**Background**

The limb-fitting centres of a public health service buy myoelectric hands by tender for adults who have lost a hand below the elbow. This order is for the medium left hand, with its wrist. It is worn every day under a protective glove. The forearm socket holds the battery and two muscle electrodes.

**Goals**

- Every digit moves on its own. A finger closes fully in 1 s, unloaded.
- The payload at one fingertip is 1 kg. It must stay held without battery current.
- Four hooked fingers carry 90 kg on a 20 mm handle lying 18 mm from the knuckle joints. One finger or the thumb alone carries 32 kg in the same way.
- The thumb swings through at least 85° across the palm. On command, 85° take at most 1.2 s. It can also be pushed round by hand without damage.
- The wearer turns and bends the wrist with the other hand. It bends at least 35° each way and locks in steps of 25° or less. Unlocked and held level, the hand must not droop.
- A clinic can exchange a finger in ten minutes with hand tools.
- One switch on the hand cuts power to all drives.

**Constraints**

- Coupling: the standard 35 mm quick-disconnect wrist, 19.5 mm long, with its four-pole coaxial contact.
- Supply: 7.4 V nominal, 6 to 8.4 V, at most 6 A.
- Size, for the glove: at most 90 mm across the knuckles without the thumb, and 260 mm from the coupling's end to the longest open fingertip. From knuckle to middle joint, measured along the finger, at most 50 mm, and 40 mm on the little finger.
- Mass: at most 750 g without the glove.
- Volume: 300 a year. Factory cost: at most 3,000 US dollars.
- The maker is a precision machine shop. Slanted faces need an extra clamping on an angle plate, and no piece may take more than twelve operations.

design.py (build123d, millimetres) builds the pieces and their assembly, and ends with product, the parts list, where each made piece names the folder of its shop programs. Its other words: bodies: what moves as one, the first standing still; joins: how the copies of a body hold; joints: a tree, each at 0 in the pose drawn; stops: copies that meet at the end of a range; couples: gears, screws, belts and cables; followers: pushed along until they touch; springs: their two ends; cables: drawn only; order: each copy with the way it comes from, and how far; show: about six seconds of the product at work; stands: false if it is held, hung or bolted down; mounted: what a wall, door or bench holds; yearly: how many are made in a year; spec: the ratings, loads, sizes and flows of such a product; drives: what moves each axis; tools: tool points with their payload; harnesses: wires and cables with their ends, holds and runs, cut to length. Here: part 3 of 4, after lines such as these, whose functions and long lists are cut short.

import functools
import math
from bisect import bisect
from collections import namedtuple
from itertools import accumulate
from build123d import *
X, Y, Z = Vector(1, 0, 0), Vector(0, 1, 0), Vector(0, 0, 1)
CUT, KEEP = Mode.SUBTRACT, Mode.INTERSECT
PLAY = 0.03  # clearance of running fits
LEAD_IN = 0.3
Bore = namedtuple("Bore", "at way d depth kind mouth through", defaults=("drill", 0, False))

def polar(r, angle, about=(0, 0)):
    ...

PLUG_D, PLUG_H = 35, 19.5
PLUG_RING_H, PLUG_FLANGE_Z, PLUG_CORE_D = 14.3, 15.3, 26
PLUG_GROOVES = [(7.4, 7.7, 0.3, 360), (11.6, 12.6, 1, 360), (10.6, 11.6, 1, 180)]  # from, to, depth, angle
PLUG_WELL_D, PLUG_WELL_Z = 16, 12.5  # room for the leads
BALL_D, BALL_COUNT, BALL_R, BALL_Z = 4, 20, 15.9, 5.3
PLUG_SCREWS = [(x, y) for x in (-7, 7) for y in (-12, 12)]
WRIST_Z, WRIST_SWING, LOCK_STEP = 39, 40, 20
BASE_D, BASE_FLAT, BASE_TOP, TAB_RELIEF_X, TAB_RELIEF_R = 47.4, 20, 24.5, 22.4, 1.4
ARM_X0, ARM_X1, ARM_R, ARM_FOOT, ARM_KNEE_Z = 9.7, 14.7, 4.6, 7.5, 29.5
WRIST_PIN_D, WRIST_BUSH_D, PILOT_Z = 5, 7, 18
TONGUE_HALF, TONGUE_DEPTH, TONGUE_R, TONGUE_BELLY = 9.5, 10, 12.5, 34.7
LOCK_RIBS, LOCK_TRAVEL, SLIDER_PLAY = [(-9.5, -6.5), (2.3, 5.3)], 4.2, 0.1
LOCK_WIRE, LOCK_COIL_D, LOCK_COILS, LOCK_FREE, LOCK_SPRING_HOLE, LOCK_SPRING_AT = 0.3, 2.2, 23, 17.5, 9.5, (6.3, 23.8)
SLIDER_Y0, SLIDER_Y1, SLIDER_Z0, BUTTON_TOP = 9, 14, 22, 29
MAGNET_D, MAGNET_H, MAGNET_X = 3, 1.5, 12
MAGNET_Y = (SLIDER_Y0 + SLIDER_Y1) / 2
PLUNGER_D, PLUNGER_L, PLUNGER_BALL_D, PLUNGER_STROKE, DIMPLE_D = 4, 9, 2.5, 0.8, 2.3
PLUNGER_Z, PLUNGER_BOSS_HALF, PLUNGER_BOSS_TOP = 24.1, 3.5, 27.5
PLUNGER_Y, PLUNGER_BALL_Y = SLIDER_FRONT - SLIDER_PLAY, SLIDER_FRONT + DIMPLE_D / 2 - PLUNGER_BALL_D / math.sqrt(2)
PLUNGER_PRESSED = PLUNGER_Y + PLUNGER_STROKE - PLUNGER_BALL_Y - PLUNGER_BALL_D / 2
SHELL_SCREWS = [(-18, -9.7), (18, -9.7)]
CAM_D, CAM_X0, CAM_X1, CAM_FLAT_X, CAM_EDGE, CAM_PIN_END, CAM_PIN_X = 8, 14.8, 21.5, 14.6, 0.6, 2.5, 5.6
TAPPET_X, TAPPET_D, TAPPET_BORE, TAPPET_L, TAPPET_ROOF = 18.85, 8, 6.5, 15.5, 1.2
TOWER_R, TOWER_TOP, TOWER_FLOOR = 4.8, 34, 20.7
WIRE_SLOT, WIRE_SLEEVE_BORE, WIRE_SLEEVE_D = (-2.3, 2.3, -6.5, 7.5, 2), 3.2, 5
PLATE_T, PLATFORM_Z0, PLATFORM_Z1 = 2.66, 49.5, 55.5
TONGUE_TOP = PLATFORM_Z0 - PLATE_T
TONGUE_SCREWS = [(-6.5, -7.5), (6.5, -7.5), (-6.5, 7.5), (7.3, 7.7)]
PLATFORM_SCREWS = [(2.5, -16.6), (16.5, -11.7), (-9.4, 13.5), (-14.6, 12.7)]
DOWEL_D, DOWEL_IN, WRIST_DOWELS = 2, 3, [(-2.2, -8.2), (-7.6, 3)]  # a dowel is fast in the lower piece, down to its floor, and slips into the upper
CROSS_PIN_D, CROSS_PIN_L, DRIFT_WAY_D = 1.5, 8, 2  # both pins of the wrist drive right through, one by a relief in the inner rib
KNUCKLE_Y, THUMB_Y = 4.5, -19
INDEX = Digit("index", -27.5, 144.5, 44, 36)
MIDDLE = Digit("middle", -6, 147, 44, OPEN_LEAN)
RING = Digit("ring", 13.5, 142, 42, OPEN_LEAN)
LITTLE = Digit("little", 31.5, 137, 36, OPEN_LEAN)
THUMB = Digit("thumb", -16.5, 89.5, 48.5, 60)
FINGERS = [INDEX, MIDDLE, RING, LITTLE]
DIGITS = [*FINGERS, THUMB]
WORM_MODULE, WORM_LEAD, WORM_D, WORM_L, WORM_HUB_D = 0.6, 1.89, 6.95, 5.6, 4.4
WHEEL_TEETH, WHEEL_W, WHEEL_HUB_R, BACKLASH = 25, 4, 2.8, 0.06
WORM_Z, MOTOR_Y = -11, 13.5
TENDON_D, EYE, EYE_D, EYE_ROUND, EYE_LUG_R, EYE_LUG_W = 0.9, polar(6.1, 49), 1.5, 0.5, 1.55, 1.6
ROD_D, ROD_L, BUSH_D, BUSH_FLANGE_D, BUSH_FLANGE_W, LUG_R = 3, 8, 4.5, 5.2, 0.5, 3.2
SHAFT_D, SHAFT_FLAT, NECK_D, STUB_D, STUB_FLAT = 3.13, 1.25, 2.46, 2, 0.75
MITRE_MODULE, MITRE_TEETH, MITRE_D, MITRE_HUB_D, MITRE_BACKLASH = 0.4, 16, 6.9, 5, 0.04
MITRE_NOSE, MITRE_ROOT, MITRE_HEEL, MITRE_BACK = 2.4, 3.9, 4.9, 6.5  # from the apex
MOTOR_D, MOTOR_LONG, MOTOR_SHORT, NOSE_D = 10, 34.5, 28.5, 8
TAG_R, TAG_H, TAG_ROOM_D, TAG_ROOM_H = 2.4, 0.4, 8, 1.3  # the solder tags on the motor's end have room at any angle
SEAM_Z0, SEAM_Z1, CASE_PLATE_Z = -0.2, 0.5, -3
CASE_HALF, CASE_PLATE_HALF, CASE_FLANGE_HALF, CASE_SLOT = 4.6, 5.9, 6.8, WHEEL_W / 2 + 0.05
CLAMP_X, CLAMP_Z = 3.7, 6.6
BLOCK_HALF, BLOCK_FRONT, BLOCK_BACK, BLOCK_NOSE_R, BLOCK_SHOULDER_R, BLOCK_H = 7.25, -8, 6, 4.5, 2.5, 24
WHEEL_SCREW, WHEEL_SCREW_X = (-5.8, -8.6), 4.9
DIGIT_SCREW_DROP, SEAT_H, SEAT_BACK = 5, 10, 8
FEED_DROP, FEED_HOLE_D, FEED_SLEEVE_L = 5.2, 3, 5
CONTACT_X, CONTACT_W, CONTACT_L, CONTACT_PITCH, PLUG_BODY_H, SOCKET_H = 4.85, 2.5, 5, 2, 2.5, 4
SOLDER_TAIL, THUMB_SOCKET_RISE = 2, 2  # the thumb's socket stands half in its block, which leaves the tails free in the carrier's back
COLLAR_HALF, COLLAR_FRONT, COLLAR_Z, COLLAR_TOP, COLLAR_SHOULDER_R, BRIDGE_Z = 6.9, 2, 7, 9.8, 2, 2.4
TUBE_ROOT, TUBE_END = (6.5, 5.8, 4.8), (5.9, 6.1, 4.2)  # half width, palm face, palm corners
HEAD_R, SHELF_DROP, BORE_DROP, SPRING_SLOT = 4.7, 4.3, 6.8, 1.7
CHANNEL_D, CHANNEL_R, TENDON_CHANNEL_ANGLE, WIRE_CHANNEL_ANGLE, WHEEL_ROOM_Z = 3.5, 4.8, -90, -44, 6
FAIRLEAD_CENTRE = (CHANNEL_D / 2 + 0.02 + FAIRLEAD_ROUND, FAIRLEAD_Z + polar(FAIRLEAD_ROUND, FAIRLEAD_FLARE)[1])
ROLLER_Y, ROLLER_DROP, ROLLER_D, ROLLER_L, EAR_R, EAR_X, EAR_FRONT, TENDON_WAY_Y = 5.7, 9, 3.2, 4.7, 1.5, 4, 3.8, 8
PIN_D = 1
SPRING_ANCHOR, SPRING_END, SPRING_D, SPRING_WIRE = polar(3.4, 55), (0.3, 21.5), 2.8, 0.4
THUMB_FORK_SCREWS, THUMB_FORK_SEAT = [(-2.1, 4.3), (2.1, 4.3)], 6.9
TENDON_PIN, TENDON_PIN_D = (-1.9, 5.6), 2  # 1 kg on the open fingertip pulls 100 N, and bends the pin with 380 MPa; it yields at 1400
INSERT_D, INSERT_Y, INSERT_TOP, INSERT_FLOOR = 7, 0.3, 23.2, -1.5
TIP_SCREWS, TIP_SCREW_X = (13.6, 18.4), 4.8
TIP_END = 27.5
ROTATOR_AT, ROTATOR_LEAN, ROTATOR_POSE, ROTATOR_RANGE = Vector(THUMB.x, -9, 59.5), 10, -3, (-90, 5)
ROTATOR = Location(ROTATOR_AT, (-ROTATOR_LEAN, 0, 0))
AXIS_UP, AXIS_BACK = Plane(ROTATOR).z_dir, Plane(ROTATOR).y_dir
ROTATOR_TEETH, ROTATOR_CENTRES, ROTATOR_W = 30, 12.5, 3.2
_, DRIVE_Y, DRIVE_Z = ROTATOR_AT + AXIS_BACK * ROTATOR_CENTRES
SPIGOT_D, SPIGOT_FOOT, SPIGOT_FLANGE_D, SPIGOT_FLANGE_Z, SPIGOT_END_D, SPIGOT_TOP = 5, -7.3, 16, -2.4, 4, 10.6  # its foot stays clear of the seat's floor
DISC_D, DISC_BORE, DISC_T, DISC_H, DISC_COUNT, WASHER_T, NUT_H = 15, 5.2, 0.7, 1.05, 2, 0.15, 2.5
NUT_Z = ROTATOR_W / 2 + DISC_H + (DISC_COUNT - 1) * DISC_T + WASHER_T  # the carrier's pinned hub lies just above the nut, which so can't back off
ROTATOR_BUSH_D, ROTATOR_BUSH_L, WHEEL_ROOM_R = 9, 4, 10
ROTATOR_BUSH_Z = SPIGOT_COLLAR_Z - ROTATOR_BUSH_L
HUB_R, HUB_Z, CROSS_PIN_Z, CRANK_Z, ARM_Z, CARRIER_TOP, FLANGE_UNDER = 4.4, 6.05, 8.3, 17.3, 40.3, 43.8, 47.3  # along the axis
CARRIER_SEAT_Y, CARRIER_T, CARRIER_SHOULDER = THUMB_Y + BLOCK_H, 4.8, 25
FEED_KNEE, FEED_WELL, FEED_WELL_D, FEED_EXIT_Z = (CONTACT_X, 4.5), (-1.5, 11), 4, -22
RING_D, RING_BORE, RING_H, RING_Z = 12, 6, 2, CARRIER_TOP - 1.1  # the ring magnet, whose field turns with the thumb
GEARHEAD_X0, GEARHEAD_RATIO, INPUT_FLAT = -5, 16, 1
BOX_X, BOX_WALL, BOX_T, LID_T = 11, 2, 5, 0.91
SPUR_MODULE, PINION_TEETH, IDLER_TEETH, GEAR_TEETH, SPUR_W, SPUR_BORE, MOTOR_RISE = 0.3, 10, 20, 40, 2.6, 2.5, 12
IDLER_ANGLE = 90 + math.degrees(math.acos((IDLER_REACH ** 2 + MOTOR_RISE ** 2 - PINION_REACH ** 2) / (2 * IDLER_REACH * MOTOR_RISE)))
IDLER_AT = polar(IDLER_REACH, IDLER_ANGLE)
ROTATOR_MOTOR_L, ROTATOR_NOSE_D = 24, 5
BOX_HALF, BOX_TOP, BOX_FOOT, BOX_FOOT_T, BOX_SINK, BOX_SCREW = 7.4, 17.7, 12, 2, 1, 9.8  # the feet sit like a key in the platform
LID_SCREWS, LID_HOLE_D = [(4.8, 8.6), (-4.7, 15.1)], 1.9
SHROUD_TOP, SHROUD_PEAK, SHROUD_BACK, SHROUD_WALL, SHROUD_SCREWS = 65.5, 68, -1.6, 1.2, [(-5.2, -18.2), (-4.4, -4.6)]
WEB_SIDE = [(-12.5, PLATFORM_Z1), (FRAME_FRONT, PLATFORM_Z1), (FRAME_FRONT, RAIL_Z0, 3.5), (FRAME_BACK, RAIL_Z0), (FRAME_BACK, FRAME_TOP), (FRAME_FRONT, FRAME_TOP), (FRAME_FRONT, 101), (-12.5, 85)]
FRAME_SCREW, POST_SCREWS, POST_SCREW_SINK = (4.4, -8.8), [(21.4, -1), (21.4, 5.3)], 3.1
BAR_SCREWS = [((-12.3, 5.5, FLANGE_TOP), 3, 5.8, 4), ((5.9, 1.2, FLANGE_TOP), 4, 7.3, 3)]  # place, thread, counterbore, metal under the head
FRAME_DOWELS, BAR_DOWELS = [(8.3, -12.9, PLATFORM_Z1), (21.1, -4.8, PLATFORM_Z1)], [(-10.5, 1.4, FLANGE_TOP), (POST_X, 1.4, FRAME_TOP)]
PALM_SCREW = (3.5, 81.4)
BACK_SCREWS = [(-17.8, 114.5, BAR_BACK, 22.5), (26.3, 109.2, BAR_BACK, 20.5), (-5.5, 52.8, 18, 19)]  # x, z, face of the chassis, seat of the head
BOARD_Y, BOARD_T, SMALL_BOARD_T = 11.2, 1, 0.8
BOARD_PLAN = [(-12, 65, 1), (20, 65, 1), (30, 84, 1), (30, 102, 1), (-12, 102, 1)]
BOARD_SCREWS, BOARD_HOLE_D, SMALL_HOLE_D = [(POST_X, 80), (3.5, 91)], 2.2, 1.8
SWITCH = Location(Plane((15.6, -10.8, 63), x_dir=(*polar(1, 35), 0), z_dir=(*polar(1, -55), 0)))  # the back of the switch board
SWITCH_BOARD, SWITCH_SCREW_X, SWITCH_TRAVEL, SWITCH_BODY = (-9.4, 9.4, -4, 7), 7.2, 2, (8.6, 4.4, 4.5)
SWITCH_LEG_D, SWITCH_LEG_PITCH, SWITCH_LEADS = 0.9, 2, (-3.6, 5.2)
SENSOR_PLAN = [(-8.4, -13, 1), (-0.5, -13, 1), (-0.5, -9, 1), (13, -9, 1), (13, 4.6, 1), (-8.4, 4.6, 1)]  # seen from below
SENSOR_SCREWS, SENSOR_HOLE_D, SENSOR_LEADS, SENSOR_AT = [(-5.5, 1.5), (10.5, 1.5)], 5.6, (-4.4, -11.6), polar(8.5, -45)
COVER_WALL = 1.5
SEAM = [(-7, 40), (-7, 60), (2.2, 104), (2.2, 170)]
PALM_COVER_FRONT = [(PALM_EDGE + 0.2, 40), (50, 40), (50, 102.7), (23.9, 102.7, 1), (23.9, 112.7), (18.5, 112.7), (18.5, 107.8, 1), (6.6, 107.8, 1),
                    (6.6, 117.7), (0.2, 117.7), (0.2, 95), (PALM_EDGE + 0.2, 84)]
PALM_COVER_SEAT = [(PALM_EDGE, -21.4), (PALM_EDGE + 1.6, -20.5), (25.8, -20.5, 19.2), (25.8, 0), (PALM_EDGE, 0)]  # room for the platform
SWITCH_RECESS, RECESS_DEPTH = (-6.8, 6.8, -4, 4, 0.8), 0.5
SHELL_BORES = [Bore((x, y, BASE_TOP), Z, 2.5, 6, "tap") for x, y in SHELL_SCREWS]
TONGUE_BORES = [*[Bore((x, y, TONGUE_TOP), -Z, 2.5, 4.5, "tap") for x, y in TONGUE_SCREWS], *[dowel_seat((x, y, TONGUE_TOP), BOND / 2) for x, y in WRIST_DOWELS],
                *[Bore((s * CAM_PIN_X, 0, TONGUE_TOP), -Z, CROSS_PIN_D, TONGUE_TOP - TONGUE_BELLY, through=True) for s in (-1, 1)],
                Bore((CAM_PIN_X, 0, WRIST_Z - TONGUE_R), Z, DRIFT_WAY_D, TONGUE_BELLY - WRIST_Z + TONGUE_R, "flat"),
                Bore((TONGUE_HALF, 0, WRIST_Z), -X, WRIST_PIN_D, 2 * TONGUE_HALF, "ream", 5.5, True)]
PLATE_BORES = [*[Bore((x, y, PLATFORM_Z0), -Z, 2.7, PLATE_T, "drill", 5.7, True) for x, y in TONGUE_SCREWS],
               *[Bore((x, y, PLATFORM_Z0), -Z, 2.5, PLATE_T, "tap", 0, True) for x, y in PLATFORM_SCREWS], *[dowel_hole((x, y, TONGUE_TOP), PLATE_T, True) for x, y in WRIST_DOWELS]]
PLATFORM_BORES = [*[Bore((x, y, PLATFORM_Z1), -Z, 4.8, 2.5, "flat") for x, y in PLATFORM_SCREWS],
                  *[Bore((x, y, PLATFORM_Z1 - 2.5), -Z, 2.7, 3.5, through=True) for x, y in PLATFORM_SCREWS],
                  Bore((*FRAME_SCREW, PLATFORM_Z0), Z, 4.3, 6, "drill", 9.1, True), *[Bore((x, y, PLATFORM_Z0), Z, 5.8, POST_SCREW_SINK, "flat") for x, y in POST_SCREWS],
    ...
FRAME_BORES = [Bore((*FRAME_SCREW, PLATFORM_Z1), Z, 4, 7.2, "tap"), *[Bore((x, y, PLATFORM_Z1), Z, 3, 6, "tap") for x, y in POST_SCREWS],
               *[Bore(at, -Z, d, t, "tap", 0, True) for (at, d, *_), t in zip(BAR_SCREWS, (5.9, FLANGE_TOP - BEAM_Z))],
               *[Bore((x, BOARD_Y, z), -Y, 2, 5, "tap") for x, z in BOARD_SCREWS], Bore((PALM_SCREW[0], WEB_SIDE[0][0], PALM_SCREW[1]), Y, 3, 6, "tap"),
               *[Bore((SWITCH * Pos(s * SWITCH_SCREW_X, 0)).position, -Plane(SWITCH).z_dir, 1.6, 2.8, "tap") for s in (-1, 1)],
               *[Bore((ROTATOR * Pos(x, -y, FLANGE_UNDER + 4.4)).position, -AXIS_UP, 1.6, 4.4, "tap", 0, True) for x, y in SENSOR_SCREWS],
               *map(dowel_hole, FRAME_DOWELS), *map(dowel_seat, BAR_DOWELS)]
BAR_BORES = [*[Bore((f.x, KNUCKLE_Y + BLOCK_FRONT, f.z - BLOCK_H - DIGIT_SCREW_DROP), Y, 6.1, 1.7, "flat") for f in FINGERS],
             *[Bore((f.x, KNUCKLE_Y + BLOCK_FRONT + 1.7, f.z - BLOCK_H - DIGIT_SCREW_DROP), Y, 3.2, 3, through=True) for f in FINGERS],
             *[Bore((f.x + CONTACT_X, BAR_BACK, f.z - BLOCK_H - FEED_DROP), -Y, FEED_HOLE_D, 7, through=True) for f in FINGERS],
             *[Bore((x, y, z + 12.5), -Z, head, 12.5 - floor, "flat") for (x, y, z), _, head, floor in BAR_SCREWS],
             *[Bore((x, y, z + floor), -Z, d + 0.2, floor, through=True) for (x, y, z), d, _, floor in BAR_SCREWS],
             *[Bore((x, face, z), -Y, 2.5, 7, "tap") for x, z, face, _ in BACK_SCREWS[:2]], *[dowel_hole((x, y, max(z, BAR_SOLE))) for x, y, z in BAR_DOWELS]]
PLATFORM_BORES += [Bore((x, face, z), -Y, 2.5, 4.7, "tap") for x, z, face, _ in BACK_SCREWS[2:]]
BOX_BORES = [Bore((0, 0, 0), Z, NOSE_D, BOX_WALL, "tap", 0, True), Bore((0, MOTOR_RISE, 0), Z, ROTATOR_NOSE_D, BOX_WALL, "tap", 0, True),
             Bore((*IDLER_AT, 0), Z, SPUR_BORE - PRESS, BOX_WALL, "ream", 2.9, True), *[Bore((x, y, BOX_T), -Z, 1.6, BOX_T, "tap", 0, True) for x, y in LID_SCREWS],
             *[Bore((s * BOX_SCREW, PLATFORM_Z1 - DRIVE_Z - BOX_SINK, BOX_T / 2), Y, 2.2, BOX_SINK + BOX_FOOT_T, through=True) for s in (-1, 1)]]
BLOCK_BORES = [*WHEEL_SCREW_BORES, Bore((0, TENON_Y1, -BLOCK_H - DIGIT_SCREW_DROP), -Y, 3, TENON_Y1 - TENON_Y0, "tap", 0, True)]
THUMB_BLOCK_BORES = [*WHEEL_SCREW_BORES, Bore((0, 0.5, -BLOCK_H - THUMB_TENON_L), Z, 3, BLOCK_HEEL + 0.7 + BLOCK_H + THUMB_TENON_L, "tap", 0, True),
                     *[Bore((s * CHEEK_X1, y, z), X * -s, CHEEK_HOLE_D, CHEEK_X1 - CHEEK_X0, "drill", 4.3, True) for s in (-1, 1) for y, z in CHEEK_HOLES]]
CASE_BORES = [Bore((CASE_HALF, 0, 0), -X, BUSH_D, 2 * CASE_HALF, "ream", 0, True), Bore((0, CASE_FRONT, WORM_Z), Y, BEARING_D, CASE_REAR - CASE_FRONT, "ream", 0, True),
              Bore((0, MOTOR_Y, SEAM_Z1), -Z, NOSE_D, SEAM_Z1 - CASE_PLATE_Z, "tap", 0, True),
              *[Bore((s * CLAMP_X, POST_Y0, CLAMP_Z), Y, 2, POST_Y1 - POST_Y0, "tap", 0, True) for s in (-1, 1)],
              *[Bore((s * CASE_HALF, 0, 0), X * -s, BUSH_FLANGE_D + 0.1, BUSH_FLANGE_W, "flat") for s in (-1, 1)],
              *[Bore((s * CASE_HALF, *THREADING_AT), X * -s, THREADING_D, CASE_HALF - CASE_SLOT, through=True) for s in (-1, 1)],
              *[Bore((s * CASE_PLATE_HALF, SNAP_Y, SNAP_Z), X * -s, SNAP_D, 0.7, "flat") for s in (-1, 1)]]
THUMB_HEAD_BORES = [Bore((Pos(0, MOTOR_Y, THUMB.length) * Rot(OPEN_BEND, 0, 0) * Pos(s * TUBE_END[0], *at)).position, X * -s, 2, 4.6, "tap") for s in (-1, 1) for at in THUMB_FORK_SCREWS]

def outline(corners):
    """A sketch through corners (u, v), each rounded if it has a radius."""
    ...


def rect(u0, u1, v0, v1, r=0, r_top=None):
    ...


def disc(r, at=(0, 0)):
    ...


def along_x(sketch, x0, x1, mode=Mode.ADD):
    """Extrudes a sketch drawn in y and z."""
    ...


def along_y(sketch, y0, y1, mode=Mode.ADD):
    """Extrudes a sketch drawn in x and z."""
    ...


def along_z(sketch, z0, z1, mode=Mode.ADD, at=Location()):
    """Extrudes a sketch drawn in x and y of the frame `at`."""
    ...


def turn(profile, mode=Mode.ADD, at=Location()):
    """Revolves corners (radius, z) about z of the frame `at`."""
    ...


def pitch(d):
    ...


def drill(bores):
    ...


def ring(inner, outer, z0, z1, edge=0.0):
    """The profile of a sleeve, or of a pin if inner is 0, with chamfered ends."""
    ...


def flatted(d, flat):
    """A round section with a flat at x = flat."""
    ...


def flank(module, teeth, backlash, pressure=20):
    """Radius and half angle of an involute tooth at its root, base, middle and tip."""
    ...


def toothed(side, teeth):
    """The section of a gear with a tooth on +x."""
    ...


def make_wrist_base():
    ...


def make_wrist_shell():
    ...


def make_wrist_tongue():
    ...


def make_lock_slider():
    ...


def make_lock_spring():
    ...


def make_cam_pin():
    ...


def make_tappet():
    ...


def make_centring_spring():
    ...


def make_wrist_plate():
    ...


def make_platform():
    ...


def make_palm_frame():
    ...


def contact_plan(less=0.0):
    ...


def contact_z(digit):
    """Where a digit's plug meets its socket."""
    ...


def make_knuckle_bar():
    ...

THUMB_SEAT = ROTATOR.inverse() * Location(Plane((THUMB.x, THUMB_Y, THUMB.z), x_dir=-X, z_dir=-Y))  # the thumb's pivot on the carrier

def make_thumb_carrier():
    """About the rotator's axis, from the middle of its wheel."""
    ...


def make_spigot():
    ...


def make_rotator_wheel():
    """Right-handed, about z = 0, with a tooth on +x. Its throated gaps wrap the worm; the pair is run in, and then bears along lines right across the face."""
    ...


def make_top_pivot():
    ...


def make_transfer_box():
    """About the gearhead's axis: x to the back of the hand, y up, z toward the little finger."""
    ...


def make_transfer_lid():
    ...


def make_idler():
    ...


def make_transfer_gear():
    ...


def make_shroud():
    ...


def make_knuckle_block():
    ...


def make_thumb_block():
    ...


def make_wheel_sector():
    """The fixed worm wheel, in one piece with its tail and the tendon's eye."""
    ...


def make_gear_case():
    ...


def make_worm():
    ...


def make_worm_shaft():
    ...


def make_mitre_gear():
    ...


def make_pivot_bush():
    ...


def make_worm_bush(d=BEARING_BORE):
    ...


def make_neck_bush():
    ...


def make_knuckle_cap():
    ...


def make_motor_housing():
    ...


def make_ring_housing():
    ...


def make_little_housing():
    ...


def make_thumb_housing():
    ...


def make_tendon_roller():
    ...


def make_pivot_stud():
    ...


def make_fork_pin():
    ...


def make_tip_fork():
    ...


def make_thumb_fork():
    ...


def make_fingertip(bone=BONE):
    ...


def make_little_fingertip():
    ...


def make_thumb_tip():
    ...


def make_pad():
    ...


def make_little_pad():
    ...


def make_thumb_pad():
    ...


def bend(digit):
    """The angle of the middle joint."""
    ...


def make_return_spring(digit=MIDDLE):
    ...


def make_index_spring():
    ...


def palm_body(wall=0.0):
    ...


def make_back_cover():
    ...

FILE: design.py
def make_palm_cover():
    face = WEB_SIDE[0][0]
    with BuildPart() as inside:
        along_y(disc(4.2, PALM_SCREW), -25, face)
        along_z(rect(-8, 8, -5.2, 5.2, 1), 5.7, 12, at=SWITCH)
        add(palm_body(COVER_WALL / 2), mode=KEEP)
    with BuildPart() as recess:  # of the switch: its floor is flat, and follows the cover where that falls away
        along_z(rect(*SWITCH_RECESS), 4, 12, at=SWITCH)
        add(palm_body(RECESS_DEPTH), mode=CUT)
        along_z(rect(*SWITCH_RECESS), 6.7, 12, at=SWITCH)
    with BuildPart() as cover:
        add(palm_body())
        add(palm_body(COVER_WALL), mode=CUT)
        along_x(outline([(-30, 40), *[(y - 0.3, z) for y, z in SEAM], (-30, 170)]), -50, 50, KEEP)
        along_y(outline(PALM_COVER_FRONT), -30, 30, KEEP)
        add(inside.part)
        along_z(outline(PALM_COVER_SEAT), PLATFORM_Z0, PLATFORM_Z1 + 0.2, CUT)
        along_y(disc(1.7, PALM_SCREW), -25, face, CUT)
        along_y(disc(3.1, PALM_SCREW), -25, face - 3, CUT)
        add(recess.part, mode=CUT)
        along_z(rect(-3.4, 3.4, -2.1, 2.1, 0.4), 4, 12, CUT, SWITCH)  # the switch's window
    return cover.part


# ---------------------------------------------------------------- Boards
def make_board(plan, thickness, holes):
    with BuildPart() as board:
        along_z(plan, 0, thickness)
        for at, d in holes:
            along_z(disc(d / 2, at), 0, thickness, CUT)
    return board.part


def make_main_board():
    """Seen from the back of the hand."""
    return make_board(outline([(-x, z, r) for x, z, r in BOARD_PLAN]), BOARD_T, [((-x, z), BOARD_HOLE_D) for x, z in BOARD_SCREWS])


def make_switch_board():
    legs = [((k * SWITCH_LEG_PITCH, 0), SWITCH_LEG_D) for k in (-1, 0, 1)]
    return make_board(rect(*SWITCH_BOARD, 1), SMALL_BOARD_T, [((s * SWITCH_SCREW_X, 0), SMALL_HOLE_D) for s in (-1, 1)] + legs)


def make_sensor_board():
    return make_board(outline(SENSOR_PLAN), SMALL_BOARD_T, [((0, 0), SENSOR_HOLE_D), *[(at, SMALL_HOLE_D) for at in SENSOR_SCREWS]])


# ---------------------------------------------------------------- Bought parts
def make_plug_ring():
    r = PLUG_D / 2
    with BuildPart() as cage:
        turn([(PLUG_CORE_D / 2 + 1.05, 0), (r, 0, 1.2), (r, PLUG_RING_H), (PLUG_CORE_D / 2 + PLAY, PLUG_RING_H), (PLUG_CORE_D / 2 + PLAY, 2.05), (PLUG_CORE_D / 2 + 1.05, 2.05)])
        for z0, z1, depth, angle in PLUG_GROOVES:
            revolve(Rot(0, 0, 110) * (Plane.XZ * rect(r - depth, r + 1, z0, z1)), Axis.Z, angle, mode=CUT)
        with Locations((0, 0, BALL_Z)), PolarLocations(BALL_R, BALL_COUNT):
            Sphere(BALL_D / 2 + 0.02, rotation=(0, 0, 180), mode=CUT)
    return cage.part


def make_plug_core():
    r = PLUG_CORE_D / 2
    with BuildPart() as core:
        turn([(0, 11), (2, 11), (2, 2), (4.5, 2), (4.5, 11), (10, 11), (10, 0.6), (r + 1, 0.6), (r + 1, 2), (r, 2), (r, PLUG_RING_H), (PLUG_D / 2 - 1, PLUG_RING_H), (PLUG_D / 2 - 1, PLUG_FLANGE_Z),
              (PLUG_D / 2, PLUG_FLANGE_Z), (PLUG_D / 2, PLUG_H), (PLUG_WELL_D / 2, PLUG_H), (PLUG_WELL_D / 2, PLUG_WELL_Z), (0, PLUG_WELL_Z)])
        drill([Bore((x, y, PLUG_H), -Z, 2.5, 4.6, "flat") for x, y in PLUG_SCREWS])
    return core.part


def make_plug_ball():
    with BuildPart() as ball:
        Sphere(BALL_D / 2)
    return ball.part


def make_plunger_ball():
    with BuildPart() as ball:
        with Locations((0, 0, PLUNGER_STROKE - PLUNGER_BALL_D / 2)):
            Sphere(PLUNGER_BALL_D / 2)
    return ball.part


def make_plunger_body():
    """Its nose on z = 0, with the lip that keeps the ball in."""
    r, room = PLUNGER_D / 2, PLUNGER_BALL_D / 2 + 0.05
    with BuildPart() as plunger:
        turn(ring(0, PLUNGER_D, -PLUNGER_L, 0, LEAD_IN))
        turn([(0, 0), (room - 0.07, 0), (room - 0.07, -0.15), (room, -0.15), (room, -5.5), (0, -5.5)], CUT)
        along_z(rect(-r, r, -0.3, 0.3), -PLUNGER_L, 0.7 - PLUNGER_L, CUT)
    return plunger.part


def make_sleeve(inner, outer, length, edge=0.0):
    """A pin, magnet, washer or bush that stands on z = 0."""
    with BuildPart() as sleeve:
        turn(ring(inner, outer, 0, length, edge))
    return sleeve.part


def make_screw(head, d, length, across, high):
    r, tip = across / 2, 0.12 * d
    shank = [(0, -length), (d / 2 - tip, -length), (d / 2, tip - length)]
    crown = {"cap": [(d / 2, 0), (r, 0), (r, high, 0.1 * d), (0, high)], "pan": [(d / 2, 0), (r, 0), (r, high, 0.55 * high), (0, high)],
             "button": [(d / 2, 0), (r, 0), (r, 0.15 * high), (0.78 * r, 0.72 * high, 0.6 * r), (0.42 * r, high), (0, high)], "sunk": [(d / 2, d / 2 - r), (r, 0), (0, 0)]}[head]
    top = crown[-1][1]
    with BuildPart() as screw:
        turn(shank + crown)
        with BuildSketch(Plane.XY.offset(top)):
            if head == "pan":
                Rectangle(d, 0.25 * d)
                Rectangle(0.25 * d, d)
            else:
                RegularPolygon((0.41 if head == "cap" else 0.32) * d, 6, major_radius=False)
        extrude(amount=-0.55 * high, mode=CUT)
    return screw.part


def make_clutch_nut():
    with BuildPart() as nut:
        with BuildSketch():
            RegularPolygon(4, 6, major_radius=False)
        extrude(amount=NUT_H)
        turn(ring(SPIGOT_D, 9.3, 0, NUT_H, 0.6), KEEP)
    return nut.part


def make_disc_spring():
    """Pressed from its free height of 1.25 to DISC_H, by 0.4 of a turn of the nut: 470 N."""
    with BuildPart() as spring:
        turn([(DISC_D / 2, 0), (DISC_D / 2, DISC_T), (DISC_BORE / 2, DISC_H), (DISC_BORE / 2, DISC_H - DISC_T)])
    return spring.part


def make_gearmotor(length):
    """Shoulder on z = 0, nose and shaft toward -z."""
    with BuildPart() as motor:
        turn(ring(0, MOTOR_D, 0, length, 0.2))
        turn(ring(MOTOR_D - 0.3, MOTOR_D + 1, 15, 15.4), CUT)  # where gearhead and motor meet
        turn(ring(0, NOSE_D, CASE_PLATE_Z - SEAM_Z1, 0))
        turn(ring(0, STUB_D + PLAY, -5, 6), CUT)
        for s in (-1, 1):  # solder tags
            along_z(disc(0.6, polar(s * TAG_R, WIRE_CHANNEL_ANGLE + 90)), length, length + TAG_H)
    return motor.part


def make_motor_shaft():
    end = WORM_Z + MITRE_NOSE - SEAM_Z1
    with BuildPart() as shaft:
        turn(ring(0, STUB_D, end, 5.95, 0.15))
        along_z(rect(STUB_FLAT, 2, -2, 2), end, WORM_Z + MITRE_BACK - SEAM_Z1, CUT)
    return shaft.part


def make_rotator_motor():
    with BuildPart() as motor:
        turn(ring(0, MOTOR_D, -ROTATOR_MOTOR_L, 0, 0.3))
        turn(ring(0, ROTATOR_NOSE_D, 0, BOX_WALL))
        turn(ring(0, 1 + PLAY, -6, BOX_WALL), CUT)
    return motor.part


def make_rotator_pinion():
    with BuildPart() as pinion:
        turn(ring(0, 1, -5.95, BOX_WALL + 1))
        along_z(toothed(flank(SPUR_MODULE, PINION_TEETH, BACKLASH / 2), PINION_TEETH), BOX_WALL + 0.2, BOX_WALL + 0.2 + SPUR_W)
    return pinion.part


GEARHEAD_END = THUMB.x + MOTOR_Y - MITRE_BACK + 0.3 - BOX_X


def make_gearhead_case():
    with BuildPart() as case:
        turn(ring(0, MOTOR_D, GEARHEAD_X0 - BOX_X, 0, 0.2))
        turn(ring(0, NOSE_D, GEARHEAD_END + 0.5, BOX_WALL))
        turn(ring(0, 4 + PLAY, GEARHEAD_END, -8), CUT)
        turn(ring(0, SPUR_BORE + PLAY, -8, BOX_WALL), CUT)
    return case.part


def make_gearhead_input():
    with BuildPart() as shaft:
        turn(ring(0, SPUR_BORE, -8, BOX_T - 0.2, 0.15))
        along_z(rect(INPUT_FLAT, 2, -2, 2), BOX_WALL + 0.2, BOX_T, CUT)
    return shaft.part


def make_gearhead_output():
    with BuildPart() as output:
        turn(ring(0, 4, GEARHEAD_END, -8.05, 0.2))
        along_z(flatted(STUB_D + PLAY, STUB_FLAT + 0.02), GEARHEAD_END, GEARHEAD_END + 4.3, CUT)
    return output.part

def make_digit_plug():
    with BuildPart() as plug:
        along_z(contact_plan(PLAY), 0, PLUG_BODY_H)
        for s in (-1, 1):
            along_z(disc(0.25, (CONTACT_X, s * CONTACT_PITCH / 2)), -2.8, 0)
    return plug.part


def make_digit_socket():
    with BuildPart() as socket:
        along_z(contact_plan(PLAY), -SOCKET_H, 0)
        for s in (-1, 1):
            along_z(disc(0.25, (CONTACT_X, s * CONTACT_PITCH / 2)), -3, 0, CUT)
            along_z(disc(0.25, (CONTACT_X, s * CONTACT_PITCH / 2)), -SOCKET_H - SOLDER_TAIL, -SOCKET_H)
    return socket.part


def make_switch_body():
    length, width, high = SWITCH_BODY
    with BuildPart() as switch:
        along_z(rect(-length / 2, length / 2, -width / 2, width / 2), 0, high)
        along_z(rect(-2.5, 2.5, -1.45, 1.45), high - 1, high, CUT)
        for x in (-SWITCH_LEG_PITCH, 0, SWITCH_LEG_PITCH):
            along_z(rect(x - 0.3, x + 0.3, -0.2, 0.2), -2, 0)
    return switch.part


def make_switch_lever():
    """Drawn at the "on" end."""
    high = SWITCH_BODY[2]
    with BuildPart() as lever:
        along_y(rect(-0.5, 2.5, high - 0.97, high + 2.2, 0, 0.6), -1.4, 1.4)
    return lever.part


# ---------------------------------------------------------------- Places
TO_X, TO_Y = Location(Plane.YZ), Rot(-90, 0, 0)  # turn a piece's z onto x or y
FLIP = Rot(180, 0, 0)
CARRIER = ROTATOR * Rot(0, 0, ROTATOR_POSE)
TRANSFER = Pos(BOX_X, DRIVE_Y, DRIVE_Z) * TO_X
MAIN_BOARD = Location(Plane((0, BOARD_Y, 0), x_dir=-X, z_dir=Y))
SENSOR = ROTATOR * Pos(0, 0, FLANGE_UNDER) * FLIP


def toward(at, way):
    return Location(Plane(at, z_dir=way))


def point(frame, *at):
    return [round(v, 4) for v in (frame * Pos(*at)).position]


def heading(frame, *way):
    return [round(v, 6) for v in ((frame * Pos(*way)).position - frame.position).normalized()]


def knuckle(digit):
    return CARRIER * THUMB_SEAT if digit is THUMB else Pos(digit.x, KNUCKLE_Y, digit.z)


def proximal(digit):
    return knuckle(digit) * Rot(digit.lean, 0, 0)


def middle_joint(digit):
    return proximal(digit) * Pos(0, MOTOR_Y, digit.length)


def distal(digit):
    return middle_joint(digit) * Rot(bend(digit), 0, 0)


def spring_ends(digit):
    a, b = Vector(point(middle_joint(digit), 0, *SPRING_ANCHOR)), Vector(point(distal(digit), 0, *SPRING_END))
    step = (b - a).normalized() * PIN_D / 2
    return a - step, b + step


def spring_place(digit):
    a, b = spring_ends(digit)
    return toward(a, b - a)


def motor_output(digit):
    """On the motor's shoulder, turned with the worm."""
    return proximal(digit) * Pos(0, MOTOR_Y, SEAM_Z1) * Rot(0, 0, (180 / MITRE_TEETH + WORM_TURNS[DIGITS.index(digit)]) % 360)


def meshed(turned, teeth, direction, mate_teeth):
    """How far a gear is turned that meets, in that direction, one that is `turned`."""
    return direction + 180 + (180 + (direction - turned) * teeth) / mate_teeth


THUMB_EXIT = knuckle(THUMB) * Pos(FEED_WELL[0] + FEED_WELL_D / 2, FEED_WELL[1], FEED_EXIT_Z) * TO_X
WORM_AXES = [*[proximal(d) * Pos(0, 0, WORM_Z) * TO_Y for d in DIGITS], Location(Plane((THUMB.x, DRIVE_Y, DRIVE_Z), x_dir=-AXIS_UP, z_dir=X))]
WORM_TURNS = [*[WHEEL_TEETH * (d.lean - 90) - 90 for d in DIGITS], ROTATOR_TEETH * (ROTATOR_POSE - 90) - 90]
WORMS = [axis * Rot(0, 0, angle % 360) for axis, angle in zip(WORM_AXES, WORM_TURNS)]
IDLER_TURN = meshed(0, GEAR_TEETH, IDLER_ANGLE, IDLER_TEETH)
PINION_TURN = meshed(IDLER_TURN, IDLER_TEETH, math.degrees(math.atan2(MOTOR_RISE - IDLER_AT[1], -IDLER_AT[0])), PINION_TEETH)

if __name__ == "__main__":
    ball, magnet = make_plug_ball(), make_sleeve(0, MAGNET_D, MAGNET_H, 0.15)
    cam_pin, tappet, centring_spring, disc_spring = make_cam_pin(), make_tappet(), make_centring_spring(), make_disc_spring()
    cross_pin, chassis_dowel, wrist_dowel = make_sleeve(0.9, CROSS_PIN_D, CROSS_PIN_L, 0.15), make_sleeve(0, DOWEL_D, 6, 0.2), make_sleeve(0, DOWEL_D, 8, 0.2)
    wrist_bush = make_sleeve(WRIST_PIN_D + 0.02, WRIST_BUSH_D, ARM_X1 - ARM_X0, LEAD_IN)
    block, sector, gear_case, cap = make_knuckle_block(), make_wheel_sector(), make_gear_case(), make_knuckle_cap()
    worm, worm_shaft, mitre_gear, pivot_bush = make_worm(), make_worm_shaft(), make_mitre_gear(), make_pivot_bush()
    worm_bush, neck_bush, fork_pin = make_worm_bush(), make_neck_bush(), make_fork_pin()
    clutch_washer, feed_sleeve = make_sleeve(SPIGOT_D, 10, WASHER_T), make_sleeve(2.2, FEED_HOLE_D, FEED_SLEEVE_L)
    gearmotor, motor_shaft, housing = make_gearmotor(MOTOR_LONG), make_motor_shaft(), make_motor_housing()
    rod, stud, roller = make_sleeve(0, ROD_D, ROD_L, 0.2), make_pivot_stud(), make_tendon_roller()
    pin = {length: Pos(-length / 2, 0, 0) * TO_X * make_sleeve(0, PIN_D, length, 0.1) for length in (6, 8, 10)}
    fork, fingertip, pad, return_spring = make_tip_fork(), make_fingertip(), make_pad(), make_return_spring()
    digit_plug, digit_socket = make_digit_plug(), make_digit_socket()
    plug_screw, sunk_screw = (make_screw("sunk", 2.5, length, 5.6, 1.55) for length in (6, 10))
    platform_screw, post_screw, box_screw = make_screw("cap", 2.5, 6, 4.5, 2.5), make_screw("cap", 3, 8, 5.5, 3), make_screw("cap", 2, 6, 3.8, 2)
    digit_screw, cover_screw, clamp_screw = make_screw("button", 3, 10, 5.7, 1.65), make_screw("button", 2.5, 14, 4.7, 1.4), make_screw("button", 2, 5, 3.5, 1.3)
    wheel_screw, tip_screw = make_screw("cap", 1.6, 10, 3, 1.6), make_screw("sunk", 2, 3, 3.8, 1.2)
    small_screw, board_screw, shroud_screw = make_screw("pan", 1.6, 3, 3.2, 1.3), make_screw("pan", 2, 5, 4, 1.6), make_screw("pan", 1.7, 6, 3.2, 1.4)
    assembly = Compound(children=[
        Location() * make_plug_ring(),  # Plug ring-1
        Location() * make_plug_core(),  # Plug core-1
        *[Pos(*polar(BALL_R, 360 * k / BALL_COUNT), BALL_Z) * ball for k in range(BALL_COUNT)],  # Plug ball
        Location() * make_wrist_base(),  # Wrist base-1
        *[Pos(x, y, BASE_TOP - 2.7) * plug_screw for x, y in PLUG_SCREWS],  # Plug screw
        *[Pos(x, 0, WRIST_Z) * TO_X * wrist_bush for x in (-ARM_X1, ARM_X0)],  # Wrist bush
        *[Pos(MAGNET_X + s, MAGNET_Y, SLIDER_Z0 - MAGNET_H - 0.1) * magnet for s in (0, LOCK_TRAVEL)],  # Magnet
        Pos(MAGNET_X, MAGNET_Y, SLIDER_Z0 + 0.1) * magnet,  # Magnet-3
        Pos(0, 0, PILOT_Z - LEAD_IN) * make_sleeve(WIRE_SLEEVE_BORE, WIRE_SLEEVE_D, SLIDER_Z0 - PILOT_Z),  # Cable sleeve-1
        Location() * make_lock_slider(),  # Lock slider-1
        toward((TONGUE_HALF, *LOCK_SPRING_AT), -X) * make_lock_spring(),  # Lock spring-1
        toward((0, PLUNGER_Y, PLUNGER_Z), Y) * make_plunger_body(),  # Plunger body-1
        toward((0, PLUNGER_Y - PLUNGER_PRESSED, PLUNGER_Z), Y) * make_plunger_ball(),  # Plunger ball-1
        *[Pos(s * TAPPET_X, 0, TOWER_FLOOR) * centring_spring for s in (-1, 1)],  # Centring spring
        *[Pos(s * TAPPET_X, 0, WRIST_Z) * tappet for s in (-1, 1)],  # Tappet
        Location() * make_wrist_tongue(),  # Wrist tongue-1
        *[Pos(0, 0, WRIST_Z) * Rot(0, 0, angle) * TO_X * cam_pin for angle in (180, 0)],  # Cam pin
        *[Pos(s * CAM_PIN_X, 0, WRIST_Z - CROSS_PIN_L / 2) * cross_pin for s in (-1, 1)],  # Cross pin
        *[Pos(x, y, TONGUE_TOP - DOWEL_IN) * wrist_dowel for x, y in WRIST_DOWELS],  # Wrist dowel
        Location() * make_wrist_shell(),  # Wrist shell-1
        *[Pos(x, y, PLUG_H) * FLIP * sunk_screw for x, y in SHELL_SCREWS],  # Shell screw
        Location() * make_wrist_plate(),  # Wrist plate-1
        *[Pos(x, y, PLATFORM_Z0) * plug_screw for x, y in TONGUE_SCREWS],  # Tongue screw
        Location() * make_platform(),  # Platform-1
        *[Pos(x, y, PLATFORM_Z1 - 2.5) * platform_screw for x, y in PLATFORM_SCREWS],  # Platform screw
        ROTATOR * Pos(0, 0, ROTATOR_BUSH_Z) * make_sleeve(SPIGOT_D, ROTATOR_BUSH_D, ROTATOR_BUSH_L, LEAD_IN),  # Rotator bush-1
        CARRIER * make_spigot(),  # Spigot-1
        CARRIER * make_rotator_wheel(),  # Rotator wheel-1
        *[CARRIER * Pos(0, 0, ROTATOR_W / 2 + k * DISC_T) * disc_spring for k in range(DISC_COUNT)],  # Disc spring
        CARRIER * Pos(0, 0, NUT_Z - WASHER_T) * clutch_washer,  # Clutch washer-1
        CARRIER * Pos(0, 0, NUT_Z) * make_clutch_nut(),  # Clutch nut-1
        CARRIER * make_thumb_carrier(),  # Thumb carrier-1
        CARRIER * Pos(-CROSS_PIN_L / 2, 0, CROSS_PIN_Z) * TO_X * cross_pin,  # Cross pin-3
        CARRIER * Pos(0, 0, RING_Z) * make_sleeve(RING_BORE, RING_D, RING_H, 0.15),  # Ring magnet-1
        ROTATOR * make_top_pivot(),  # Top pivot-1
        TRANSFER * make_transfer_box(),  # Transfer box-1
        TRANSFER * Pos(0, 0, BOX_T) * make_transfer_lid(),  # Transfer lid-1
        *[TRANSFER * Pos(x, y, BOX_T + LID_T) * small_screw for x, y in LID_SCREWS],  # Lid screw
        *[Pos(BOX_X + BOX_T / 2, DRIVE_Y + s * BOX_SCREW, PLATFORM_Z1 + BOX_FOOT_T) * box_screw for s in (-1, 1)],  # Box screw
        TRANSFER * make_gearhead_case(),  # Gearhead case-1
        TRANSFER * Rot(0, 0, -90 - ROTATOR_LEAN) * make_gearhead_output(),  # Gearhead output-1
        TRANSFER * make_gearhead_input(),  # Gearhead input-1
        TRANSFER * Pos(0, 0, BOX_WALL + 0.2) * make_transfer_gear(),  # Transfer gear-1
        TRANSFER * Pos(*IDLER_AT, 0) * make_sleeve(0, SPUR_BORE, BOX_T, 0.15),  # Idler pin-1
        TRANSFER * Pos(*IDLER_AT, BOX_WALL + 0.2) * Rot(0, 0, IDLER_TURN) * make_idler(),  # Idler-1
        TRANSFER * Pos(0, MOTOR_RISE, 0) * make_rotator_motor(),  # Rotator motor-1
        TRANSFER * Pos(0, MOTOR_RISE, 0) * Rot(0, 0, PINION_TURN) * make_rotator_pinion(),  # Rotator pinion-1
        Location() * make_shroud(),  # Shroud-1
        *[Pos(x, y, PLATFORM_Z0 + 4) * FLIP * shroud_screw for x, y in SHROUD_SCREWS],  # Shroud screw
        Location() * make_palm_frame(),  # Palm frame-1
        Pos(*FRAME_SCREW, PLATFORM_Z0) * FLIP * make_screw("sunk", 4, 12, 8.96, 2.48),  # Frame screw-1
        *[Pos(x, y, PLATFORM_Z0 + POST_SCREW_SINK) * FLIP * post_screw for x, y in POST_SCREWS],  # Post screw
        *[Pos(x, y, z - DOWEL_IN) * chassis_dowel for x, y, z in FRAME_DOWELS + BAR_DOWELS],  # Dowel
        Location() * make_knuckle_bar(),  # Knuckle bar-1
        Pos(*BAR_SCREWS[0][0]) * Pos(0, 0, BAR_SCREWS[0][3]) * post_screw,  # Flange screw-1
        Pos(*BAR_SCREWS[1][0]) * Pos(0, 0, BAR_SCREWS[1][3]) * make_screw("cap", 4, 12, 7, 4),  # Bar screw-1
        *[knuckle(f) * block for f in FINGERS],  # Knuckle block
        knuckle(THUMB) * make_thumb_block(),  # Thumb block-1
        *[knuckle(f) * toward((0, BLOCK_FRONT + 1.7, -BLOCK_H - DIGIT_SCREW_DROP), -Y) * digit_screw for f in FINGERS],  # Digit screw
        knuckle(THUMB) * toward((0, 0.5, -BLOCK_H - CARRIER_T), -Z) * make_screw("sunk", 3, 8, 6.72, 1.86),  # Thumb screw-1
        *[knuckle(d) * Pos(0, 0, contact_z(d)) * digit_plug for d in DIGITS],  # Digit plug
        *[knuckle(d) * Pos(0, 0, contact_z(d)) * digit_socket for d in DIGITS],  # Digit socket
        *[knuckle(f) * toward((CONTACT_X, SEAT_BACK + 0.3, -BLOCK_H - FEED_DROP), -Y) * feed_sleeve for f in FINGERS],  # Feed sleeve
        THUMB_EXIT * make_sleeve(1.6, FEED_HOLE_D, FEED_SLEEVE_L),  # Thumb sleeve-1
        *[knuckle(d) * TO_X * sector for d in DIGITS],  # Wheel sector
        *[knuckle(d) * Pos(WHEEL_SCREW_X, *WHEEL_SCREW) * TO_X * wheel_screw for d in DIGITS],  # Wheel screw
        *[knuckle(d) * Pos(-ROD_L / 2, 0, 0) * TO_X * rod for d in DIGITS],  # Knuckle rod
        *[proximal(d) * gear_case for d in DIGITS],  # Gear case
        *[proximal(d) * toward((s * CASE_HALF, 0, 0), X * -s) * pivot_bush for d in DIGITS for s in (-1, 1)],  # Pivot bush
        CARRIER * Pos(0, 0, RING_Z + BUSH_FLANGE_W) * FLIP * pivot_bush,  # Pivot bush-11
        *[place * worm for place in WORMS],  # Worm
        *[place * worm_shaft for place in WORMS],  # Worm shaft
        *[axis * FLIP * Pos(0, 0, WORM_L / 2) * worm_bush for axis in WORM_AXES],  # Worm bush
        *[axis * Pos(0, 0, WORM_L / 2) * neck_bush for axis in WORM_AXES],  # Neck bush
        *[place * mitre_gear for d, axis in zip(DIGITS, WORMS) for place in (axis * Pos(0, 0, MOTOR_Y), motor_output(d) * Pos(0, 0, WORM_Z - SEAM_Z1) * FLIP)],  # Mitre gear
        *[proximal(d) * Pos(0, MOTOR_Y, SEAM_Z1) * gearmotor for d in DIGITS if d is not LITTLE],  # Gearmotor
        proximal(LITTLE) * Pos(0, MOTOR_Y, SEAM_Z1) * make_gearmotor(MOTOR_SHORT),  # Short gearmotor-1
        *[motor_output(d) * motor_shaft for d in DIGITS if d is not LITTLE],  # Gearmotor shaft
        motor_output(LITTLE) * motor_shaft,  # Short gearmotor shaft-1
        *[proximal(d) * cap for d in DIGITS],  # Knuckle cap
        *[proximal(f) * housing for f in (INDEX, MIDDLE)],  # Motor housing
        proximal(THUMB) * make_thumb_housing(),  # Thumb housing-1
        proximal(RING) * make_ring_housing(),  # Ring housing-1
        proximal(LITTLE) * make_little_housing(),  # Little housing-1
        *[proximal(d) * toward((s * CLAMP_X, COLLAR_FRONT, CLAMP_Z), -Y) * clamp_screw for d in DIGITS for s in (-1, 1)],  # Housing screw
        *[proximal(f) * Pos(0, ROLLER_Y, f.length - ROLLER_DROP) * TO_X * roller for f in FINGERS],  # Tendon roller
        *[proximal(f) * Pos(0, ROLLER_Y, f.length - ROLLER_DROP) * pin[8] for f in FINGERS],  # Roller pin
        *[middle_joint(d) * toward((s * TUBE_END[0], 0, 0), X * s) * stud for d in DIGITS for s in (-1, 1)],  # Pivot stud
        *[middle_joint(f) * Pos(0, *SPRING_ANCHOR) * pin[10] for f in FINGERS],  # Anchor pin
        *[distal(f) * fork for f in FINGERS],  # Tip fork
        distal(THUMB) * make_thumb_fork(),  # Thumb fork-1
        *[distal(f) * Pos(0, *TENDON_PIN) * TO_X * fork_pin for f in FINGERS],  # Fork pin
        *[distal(THUMB) * toward((s * THUMB_FORK_SEAT, *at), X * s) * clamp_screw for s in (-1, 1) for at in THUMB_FORK_SCREWS],  # Thumb fork screw
        *[distal(f) * Pos(0, *SPRING_END) * pin[6] for f in FINGERS],  # Insert pin
        spring_place(INDEX) * make_index_spring(),  # Index spring-1
        *[spring_place(f) * return_spring for f in FINGERS[1:]],  # Return spring
        distal(INDEX) * fingertip,  # Index fingertip-1
        *[distal(f) * fingertip for f in (MIDDLE, RING)],  # Fingertip
        distal(LITTLE) * make_little_fingertip(),  # Little fingertip-1
        distal(THUMB) * make_thumb_tip(),  # Thumb tip-1
        *[distal(d) * Pos(TIP_SCREW_X, INSERT_Y, z) * TO_X * tip_screw for d in DIGITS for z in TIP_SCREWS],  # Tip screw
        distal(INDEX) * Pos(0, 0, TIP_END) * pad,  # Index pad-1
        *[distal(f) * Pos(0, 0, TIP_END) * pad for f in (MIDDLE, RING)],  # Pad
        distal(LITTLE) * Pos(0, 0, TIP_END) * make_little_pad(),  # Little pad-1
        distal(THUMB) * Pos(0, 0, TIP_END) * make_thumb_pad(),  # Thumb pad-1
        MAIN_BOARD * make_main_board(),  # Main board-1
        *[toward((x, BOARD_Y + BOARD_T, z), Y) * board_screw for x, z in BOARD_SCREWS],  # Board screw
        SENSOR * make_sensor_board(),  # Sensor board-1
        *[SENSOR * Pos(x, y, SMALL_BOARD_T) * small_screw for x, y in SENSOR_SCREWS],  # Sensor screw
        SWITCH * make_switch_board(),  # Switch board-1
        *[SWITCH * Pos(s * SWITCH_SCREW_X, 0, SMALL_BOARD_T) * small_screw for s in (-1, 1)],  # Switch screw
        SWITCH * Pos(0, 0, SMALL_BOARD_T) * make_switch_body(),  # Switch body-1
        SWITCH * Pos(0, 0, SMALL_BOARD_T) * make_switch_lever(),  # Switch lever-1
        Location() * make_back_cover(),  # Back cover-1
        *[toward((x, seat, z), Y) * cover_screw for x, z, _, seat in BACK_SCREWS[:2]],  # Cover screw
        *[toward((x, seat, z), Y) * make_screw("button", 2.5, 5, 4.7, 1.4) for x, z, _, seat in BACK_SCREWS[2:]],  # Short cover screw
        Location() * make_palm_cover(),  # Palm cover-1
        toward((PALM_SCREW[0], WEB_SIDE[0][0] - 3, PALM_SCREW[1]), -Y) * make_screw("button", 3, 8, 5.7, 1.65),  # Palm screw-1
    ])


# ---------------------------------------------------------------- Product
def taps(bores):
    return [{"male": False, "d": b.d, "pitch": pitch(b.d), "from": list(b.at), "to": list(Vector(b.at) + b.way * b.depth)} for b in bores if b.kind == "tap"]


def thread(d, z0, z1):
    return [{"male": True, "d": d, "pitch": pitch(d), "from": [0, 0, z0], "to": [0, 0, z1]}]


def made(folder, material, finish, threads=(), **more):
    return {"folder": folder, "material": material, "finish": finish, **({"threads": threads} if threads else {}), **more}


def bought(name, material, finish, grams, **more):
    return {"bought": name, "material": material, "finish": finish, "grams": grams, **more}


def copies(name, *numbers):
    return [f"{name}-{n}" for n in numbers]


def put(names, way, travel, frame=Location()):
    return {"put": [names] if isinstance(names, str) else names, "from": heading(frame, *way), "travel": travel}


def hinge(name, on, moves, frame, axis, **more):
    return {"name": name, "type": "hinge", "on": on, "moves": moves, "at": point(frame, 0, 0, 0), "axis": heading(frame, *axis), **more}


def parts_of(digit):
    """The copies of one digit, by their role."""
    k = DIGITS.index(digit)
    one, two = (lambda name: f"{name}-{k + 1}"), (lambda name: copies(name, 2 * k + 1, 2 * k + 2))
    motor = ["Gearmotor{}-1", "Gearmotor{}-2", "Gearmotor{}-3", "Short gearmotor{}-1", "Gearmotor{}-4"][k]
    names = dict(block="Thumb block-1" if digit is THUMB else one("Knuckle block"), fork="Thumb fork-1" if digit is THUMB else one("Tip fork"),
                 housing=["Motor housing-1", "Motor housing-2", "Ring housing-1", "Little housing-1", "Thumb housing-1"][k], motor=motor.format(""), output=motor.format(" shaft"),
                 tip=["Index fingertip-1", "Fingertip-1", "Fingertip-2", "Little fingertip-1", "Thumb tip-1"][k],
                 pad=["Index pad-1", "Pad-1", "Pad-2", "Little pad-1", "Thumb pad-1"][k], spring=f"Return spring-{k}" if k else "Index spring-1",
                 sector=one("Wheel sector"), wheel_screw=one("Wheel screw"), rod=one("Knuckle rod"), plug=one("Digit plug"), socket=one("Digit socket"),
                 case=one("Gear case"), cap=one("Knuckle cap"), worm=one("Worm"), shaft=one("Worm shaft"), roller=one("Tendon roller"), roller_pin=one("Roller pin"),
                 anchor_pin=one("Anchor pin"), fork_pin=one("Fork pin"), insert_pin=one("Insert pin"), bushes=two("Pivot bush"), bearings=[one("Worm bush"), one("Neck bush")],
                 mitres=two("Mitre gear"), screws=two("Housing screw"), studs=two("Pivot stud"), tip_screws=two("Tip screw"))
    return namedtuple("Parts", names)(**names)


def bearing_steps(n, out):
    """The two bushes of worm n go in between their walls, and then outward."""
    return [{"put": [f"{name}-{n}"], "path": [list(Vector(heading(WORM_AXES[n - 1], 0, 0, s)) * 4), list(Vector(out) * 14)]} for name, s in (("Worm bush", 1), ("Neck bush", -1))]


def bearing_joins(n, housing):
    return [[f"Worm-{n}", f"Worm shaft-{n}", "glue"], [f"Worm bush-{n}", housing, "glue"], [f"Neck bush-{n}", housing, "glue"]]


def digit_group(digit):
    p, base, link, end = parts_of(digit), knuckle(digit), proximal(digit), distal(digit)
    steps = [{"put": [p.case]}, put(p.bushes[0], -X, 8, link), put(p.bushes[1], X, 8, link), *bearing_steps(DIGITS.index(digit) + 1, heading(link, 0, 0, -1)),
             put(p.worm, -Z, 14, link), put(p.shaft, -Y, 20, link), put(p.mitres[0], Y, 18, link),
             {"group": f"{digit.name} motor", "steps": [{"put": [p.motor, p.output]}, put(p.mitres[1], -Z, 10, link)]}, put(f"@{digit.name} motor", Z, 22, link),
             put(p.sector, Z, 32, link), put(p.rod, X, 14, link), put(p.cap, -Z, 24, link),
             {"group": f"{digit.name} block", "steps": [{"put": [p.block]}, put(p.plug, -Z, 14, base)]}, put(f"@{digit.name} block", -Z, 30, base), put(p.wheel_screw, X, 16, base),
             put(p.housing, Z, 45, link), put(p.screws, -Y, 16, link)]
    if digit is not THUMB:
        steps += [put(p.roller, -Y, 10, link), put(p.roller_pin, X, 14, link), put(p.anchor_pin, X, 14, link)]
    steps += [put(p.fork, Z, 14, end), put(p.studs[0], -X, 8, link), put(p.studs[1], X, 8, link)]
    if digit is THUMB:
        steps += [put(copies("Thumb fork screw", 1, 2), -X, 8, link), put(copies("Thumb fork screw", 3, 4), X, 8, link)]
    else:  # the tendon comes on the wheel, is drawn up the housing as that goes on, and is caught by the fork pin; cords have no step of their own
        steps += [put(p.fork_pin, X, 16, link), put(p.spring, Z, 24, spring_place(digit)), put(p.insert_pin, X, 12, link)]
    tip = {"group": f"{digit.name} tip", "steps": [{"put": [p.tip]}, put(p.pad, Z, 18, end)]}
    return {"group": digit.name, "steps": steps + [tip, put(f"@{digit.name} tip", Z, 18, end), put(p.tip_screws, X, 8, end)]}


def tendon(finger, side):
    """One leg of a cord of pre-stretched, braided UHMWPE. It passes once through the wheel's eye; each end is then spliced, on a length jig, into a loop for the fork pin.
    Bedded at 200 N it is 0 to 0.3 longer than its way, so that the open tip rests on its stop and the cord rests unloaded.
    With the cap off and the fork pin out, a new one is threaded through the holes in the gear case and spliced at its length marks."""
    near, far = f"{finger.name} proximal", f"{finger.name} distal"
    base, link, x, run_y = knuckle(finger), proximal(finger), side * (TENDON_D / 2 + 0.05), TENDON_WAY_Y - TENDON_D / 2
    pull = finger.lean + 75
    bight, leg = point(base, 0, *polar((EYE_D - TENDON_D) / 2, pull, EYE)), point(base, side * (EYE_LUG_W + TENDON_D) / 2, *polar(EYE_D / 2, pull, EYE))
    mouth, lip, end = point(link, x, run_y, FAIRLEAD_CENTRE[1]), point(link, x, run_y, finger.length - BORE_DROP + 1), point(distal(finger), 1.3 * x, *TENDON_PIN)
    way = lambda a, b: list((Vector(b) - Vector(a)).normalized())
    return {"d": TENDON_D, "finish": "#55564e plastic", "through": [["palm", bight, [side, 0, 0]], ["palm", leg, way(leg, mouth)], [near, mouth, heading(link, 0, 0, 1)],
                                                                    [near, lip, heading(link, 0, 0, 1)], [far, end, way(lip, end)]]}


ALU, BRONZE, STAINLESS, CHROME_STEEL, STEEL = "aluminium 7075-T6", "phosphor bronze", "stainless steel 303", "stainless steel 420", "alloy steel 42CrMo4"
BRIGHT, BLACK, COVER, PALE = "aluminium", "black anodised", "#262322 plastic", "#e9ddd2 plastic"
PLUG = "quick-disconnect wrist plug 35 mm with ratchet, ball cage and 4-pole coaxial contact, 8 A"
GEARMOTOR = "coreless DC gear motor 10 x {}, 7.4 V, 30000 rpm, 64:1 planetary gearbox, 0.184 N m at 1.7 A, M8 x 0.5 nose, solder tags on its end"
ROTATOR_MOTOR = "coreless DC motor 10 x 24, 7.4 V, 30000 rpm, with 10-tooth pinion"
GEARHEAD = "planetary gearbox 10 mm, 16:1, with flatted input shaft and hollow output"
PLUNGER = "ball plunger M4 x 9, slot, steel, 4 to 9 N"
SLIDE_SWITCH = "slide switch SPDT, 8.6 x 4.4, 2 mm travel, 12 V 0.1 A"
spring_pin = lambda length: bought(f"coiled spring pin ISO 8750 1 x {length}", "stainless steel 420", "stainless steel", round(0.005 * length, 2))
dowel = lambda d, length: bought(f"hardened dowel pin {d} m6 x {length}, steel, ISO 8734", "hardened steel, 60 HRC", "ground steel", round(0.0061 * d * d * length, 2))

pieces = {
    "Wrist base": made("wrist_base", ALU, BLACK), "Wrist shell": made("wrist_shell", ALU, BLACK, taps(SHELL_BORES)),

    "Wrist tongue": made("wrist_tongue", STEEL, "nickel", taps(TONGUE_BORES)), "Lock slider": made("lock_slider", CHROME_STEEL, "blackened steel"),
    "Centring spring": made("centring_spring", "spring steel", "steel"), "Lock spring": made("lock_spring", "spring steel", "steel"),
    "Cam pin": made("cam_pin", CHROME_STEEL, "ground steel"), "Tappet": made("tappet", CHROME_STEEL, "ground steel"),
    "Wrist plate": made("wrist_plate", "stainless steel 304", "stainless steel", taps(PLATE_BORES)),
    "Platform": made("platform", ALU, BRIGHT, taps(PLATFORM_BORES)), "Palm frame": made("palm_frame", ALU, BRIGHT, taps(FRAME_BORES)),
    "Knuckle bar": made("knuckle_bar", ALU, BRIGHT, taps(BAR_BORES)), "Thumb carrier": made("thumb_carrier", ALU, BRIGHT),
    "Spigot": made("spigot", CHROME_STEEL, "stainless steel", thread(SPIGOT_D, HUB_Z, NUT_Z - 1)), "Rotator wheel": made("rotator_wheel", BRONZE, "bronze"),
    "Top pivot": made("top_pivot", STAINLESS, "stainless steel"), "Transfer box": made("transfer_box", ALU, BRIGHT, taps(BOX_BORES)),
    "Transfer lid": made("transfer_lid", "stainless steel 304", "stainless steel"), "Idler": made("idler", BRONZE, "bronze"),
    "Transfer gear": made("transfer_gear", STAINLESS, "stainless steel"), "Shroud": made("shroud", "PA12", COVER),
    "Knuckle block": made("knuckle_block", ALU, BRIGHT, taps(BLOCK_BORES)), "Thumb block": made("thumb_block", ALU, BRIGHT, taps(THUMB_BLOCK_BORES)),
    # The wheel is of age-hardened CuNi15Sn8, ordered with a yield of at least 705 MPa. The static rating is 32 kg on a handle in the hooked finger, 5.7 N m: the two teeth in mesh
    # then bend with 380 MPa, and the neck at its screw with 470. At the motor's stall the throated flanks bear 680 MPa along their lines of contact
    "Wheel sector": made("wheel_sector", "bronze CuNi15Sn8", "bronze"),
    "Gear case": made("gear_case", ALU, BRIGHT, taps(CASE_BORES)), "Pivot bush": made("pivot_bush", BRONZE, "bronze"),
    "Worm": made("worm", CHROME_STEEL, "ground steel"), "Worm shaft": made("worm_shaft", CHROME_STEEL, "ground steel"),
    "Worm bush": made("worm_bush", BRONZE, "bronze"), "Neck bush": made("neck_bush", BRONZE, "bronze"),
    "Mitre gear": made("mitre_gear", STEEL, "steel"), "Knuckle cap": made("knuckle_cap", "PA12", COVER),
    "Motor housing": made("motor_housing", ALU, BLACK), "Ring housing": made("ring_housing", ALU, BLACK), "Little housing": made("little_housing", ALU, BLACK),
    "Thumb housing": made("thumb_housing", ALU, BLACK, taps(THUMB_HEAD_BORES)), "Tendon roller": made("tendon_roller", STAINLESS, "stainless steel"), "Pivot stud": made("pivot_stud", STEEL, "blackened steel"),
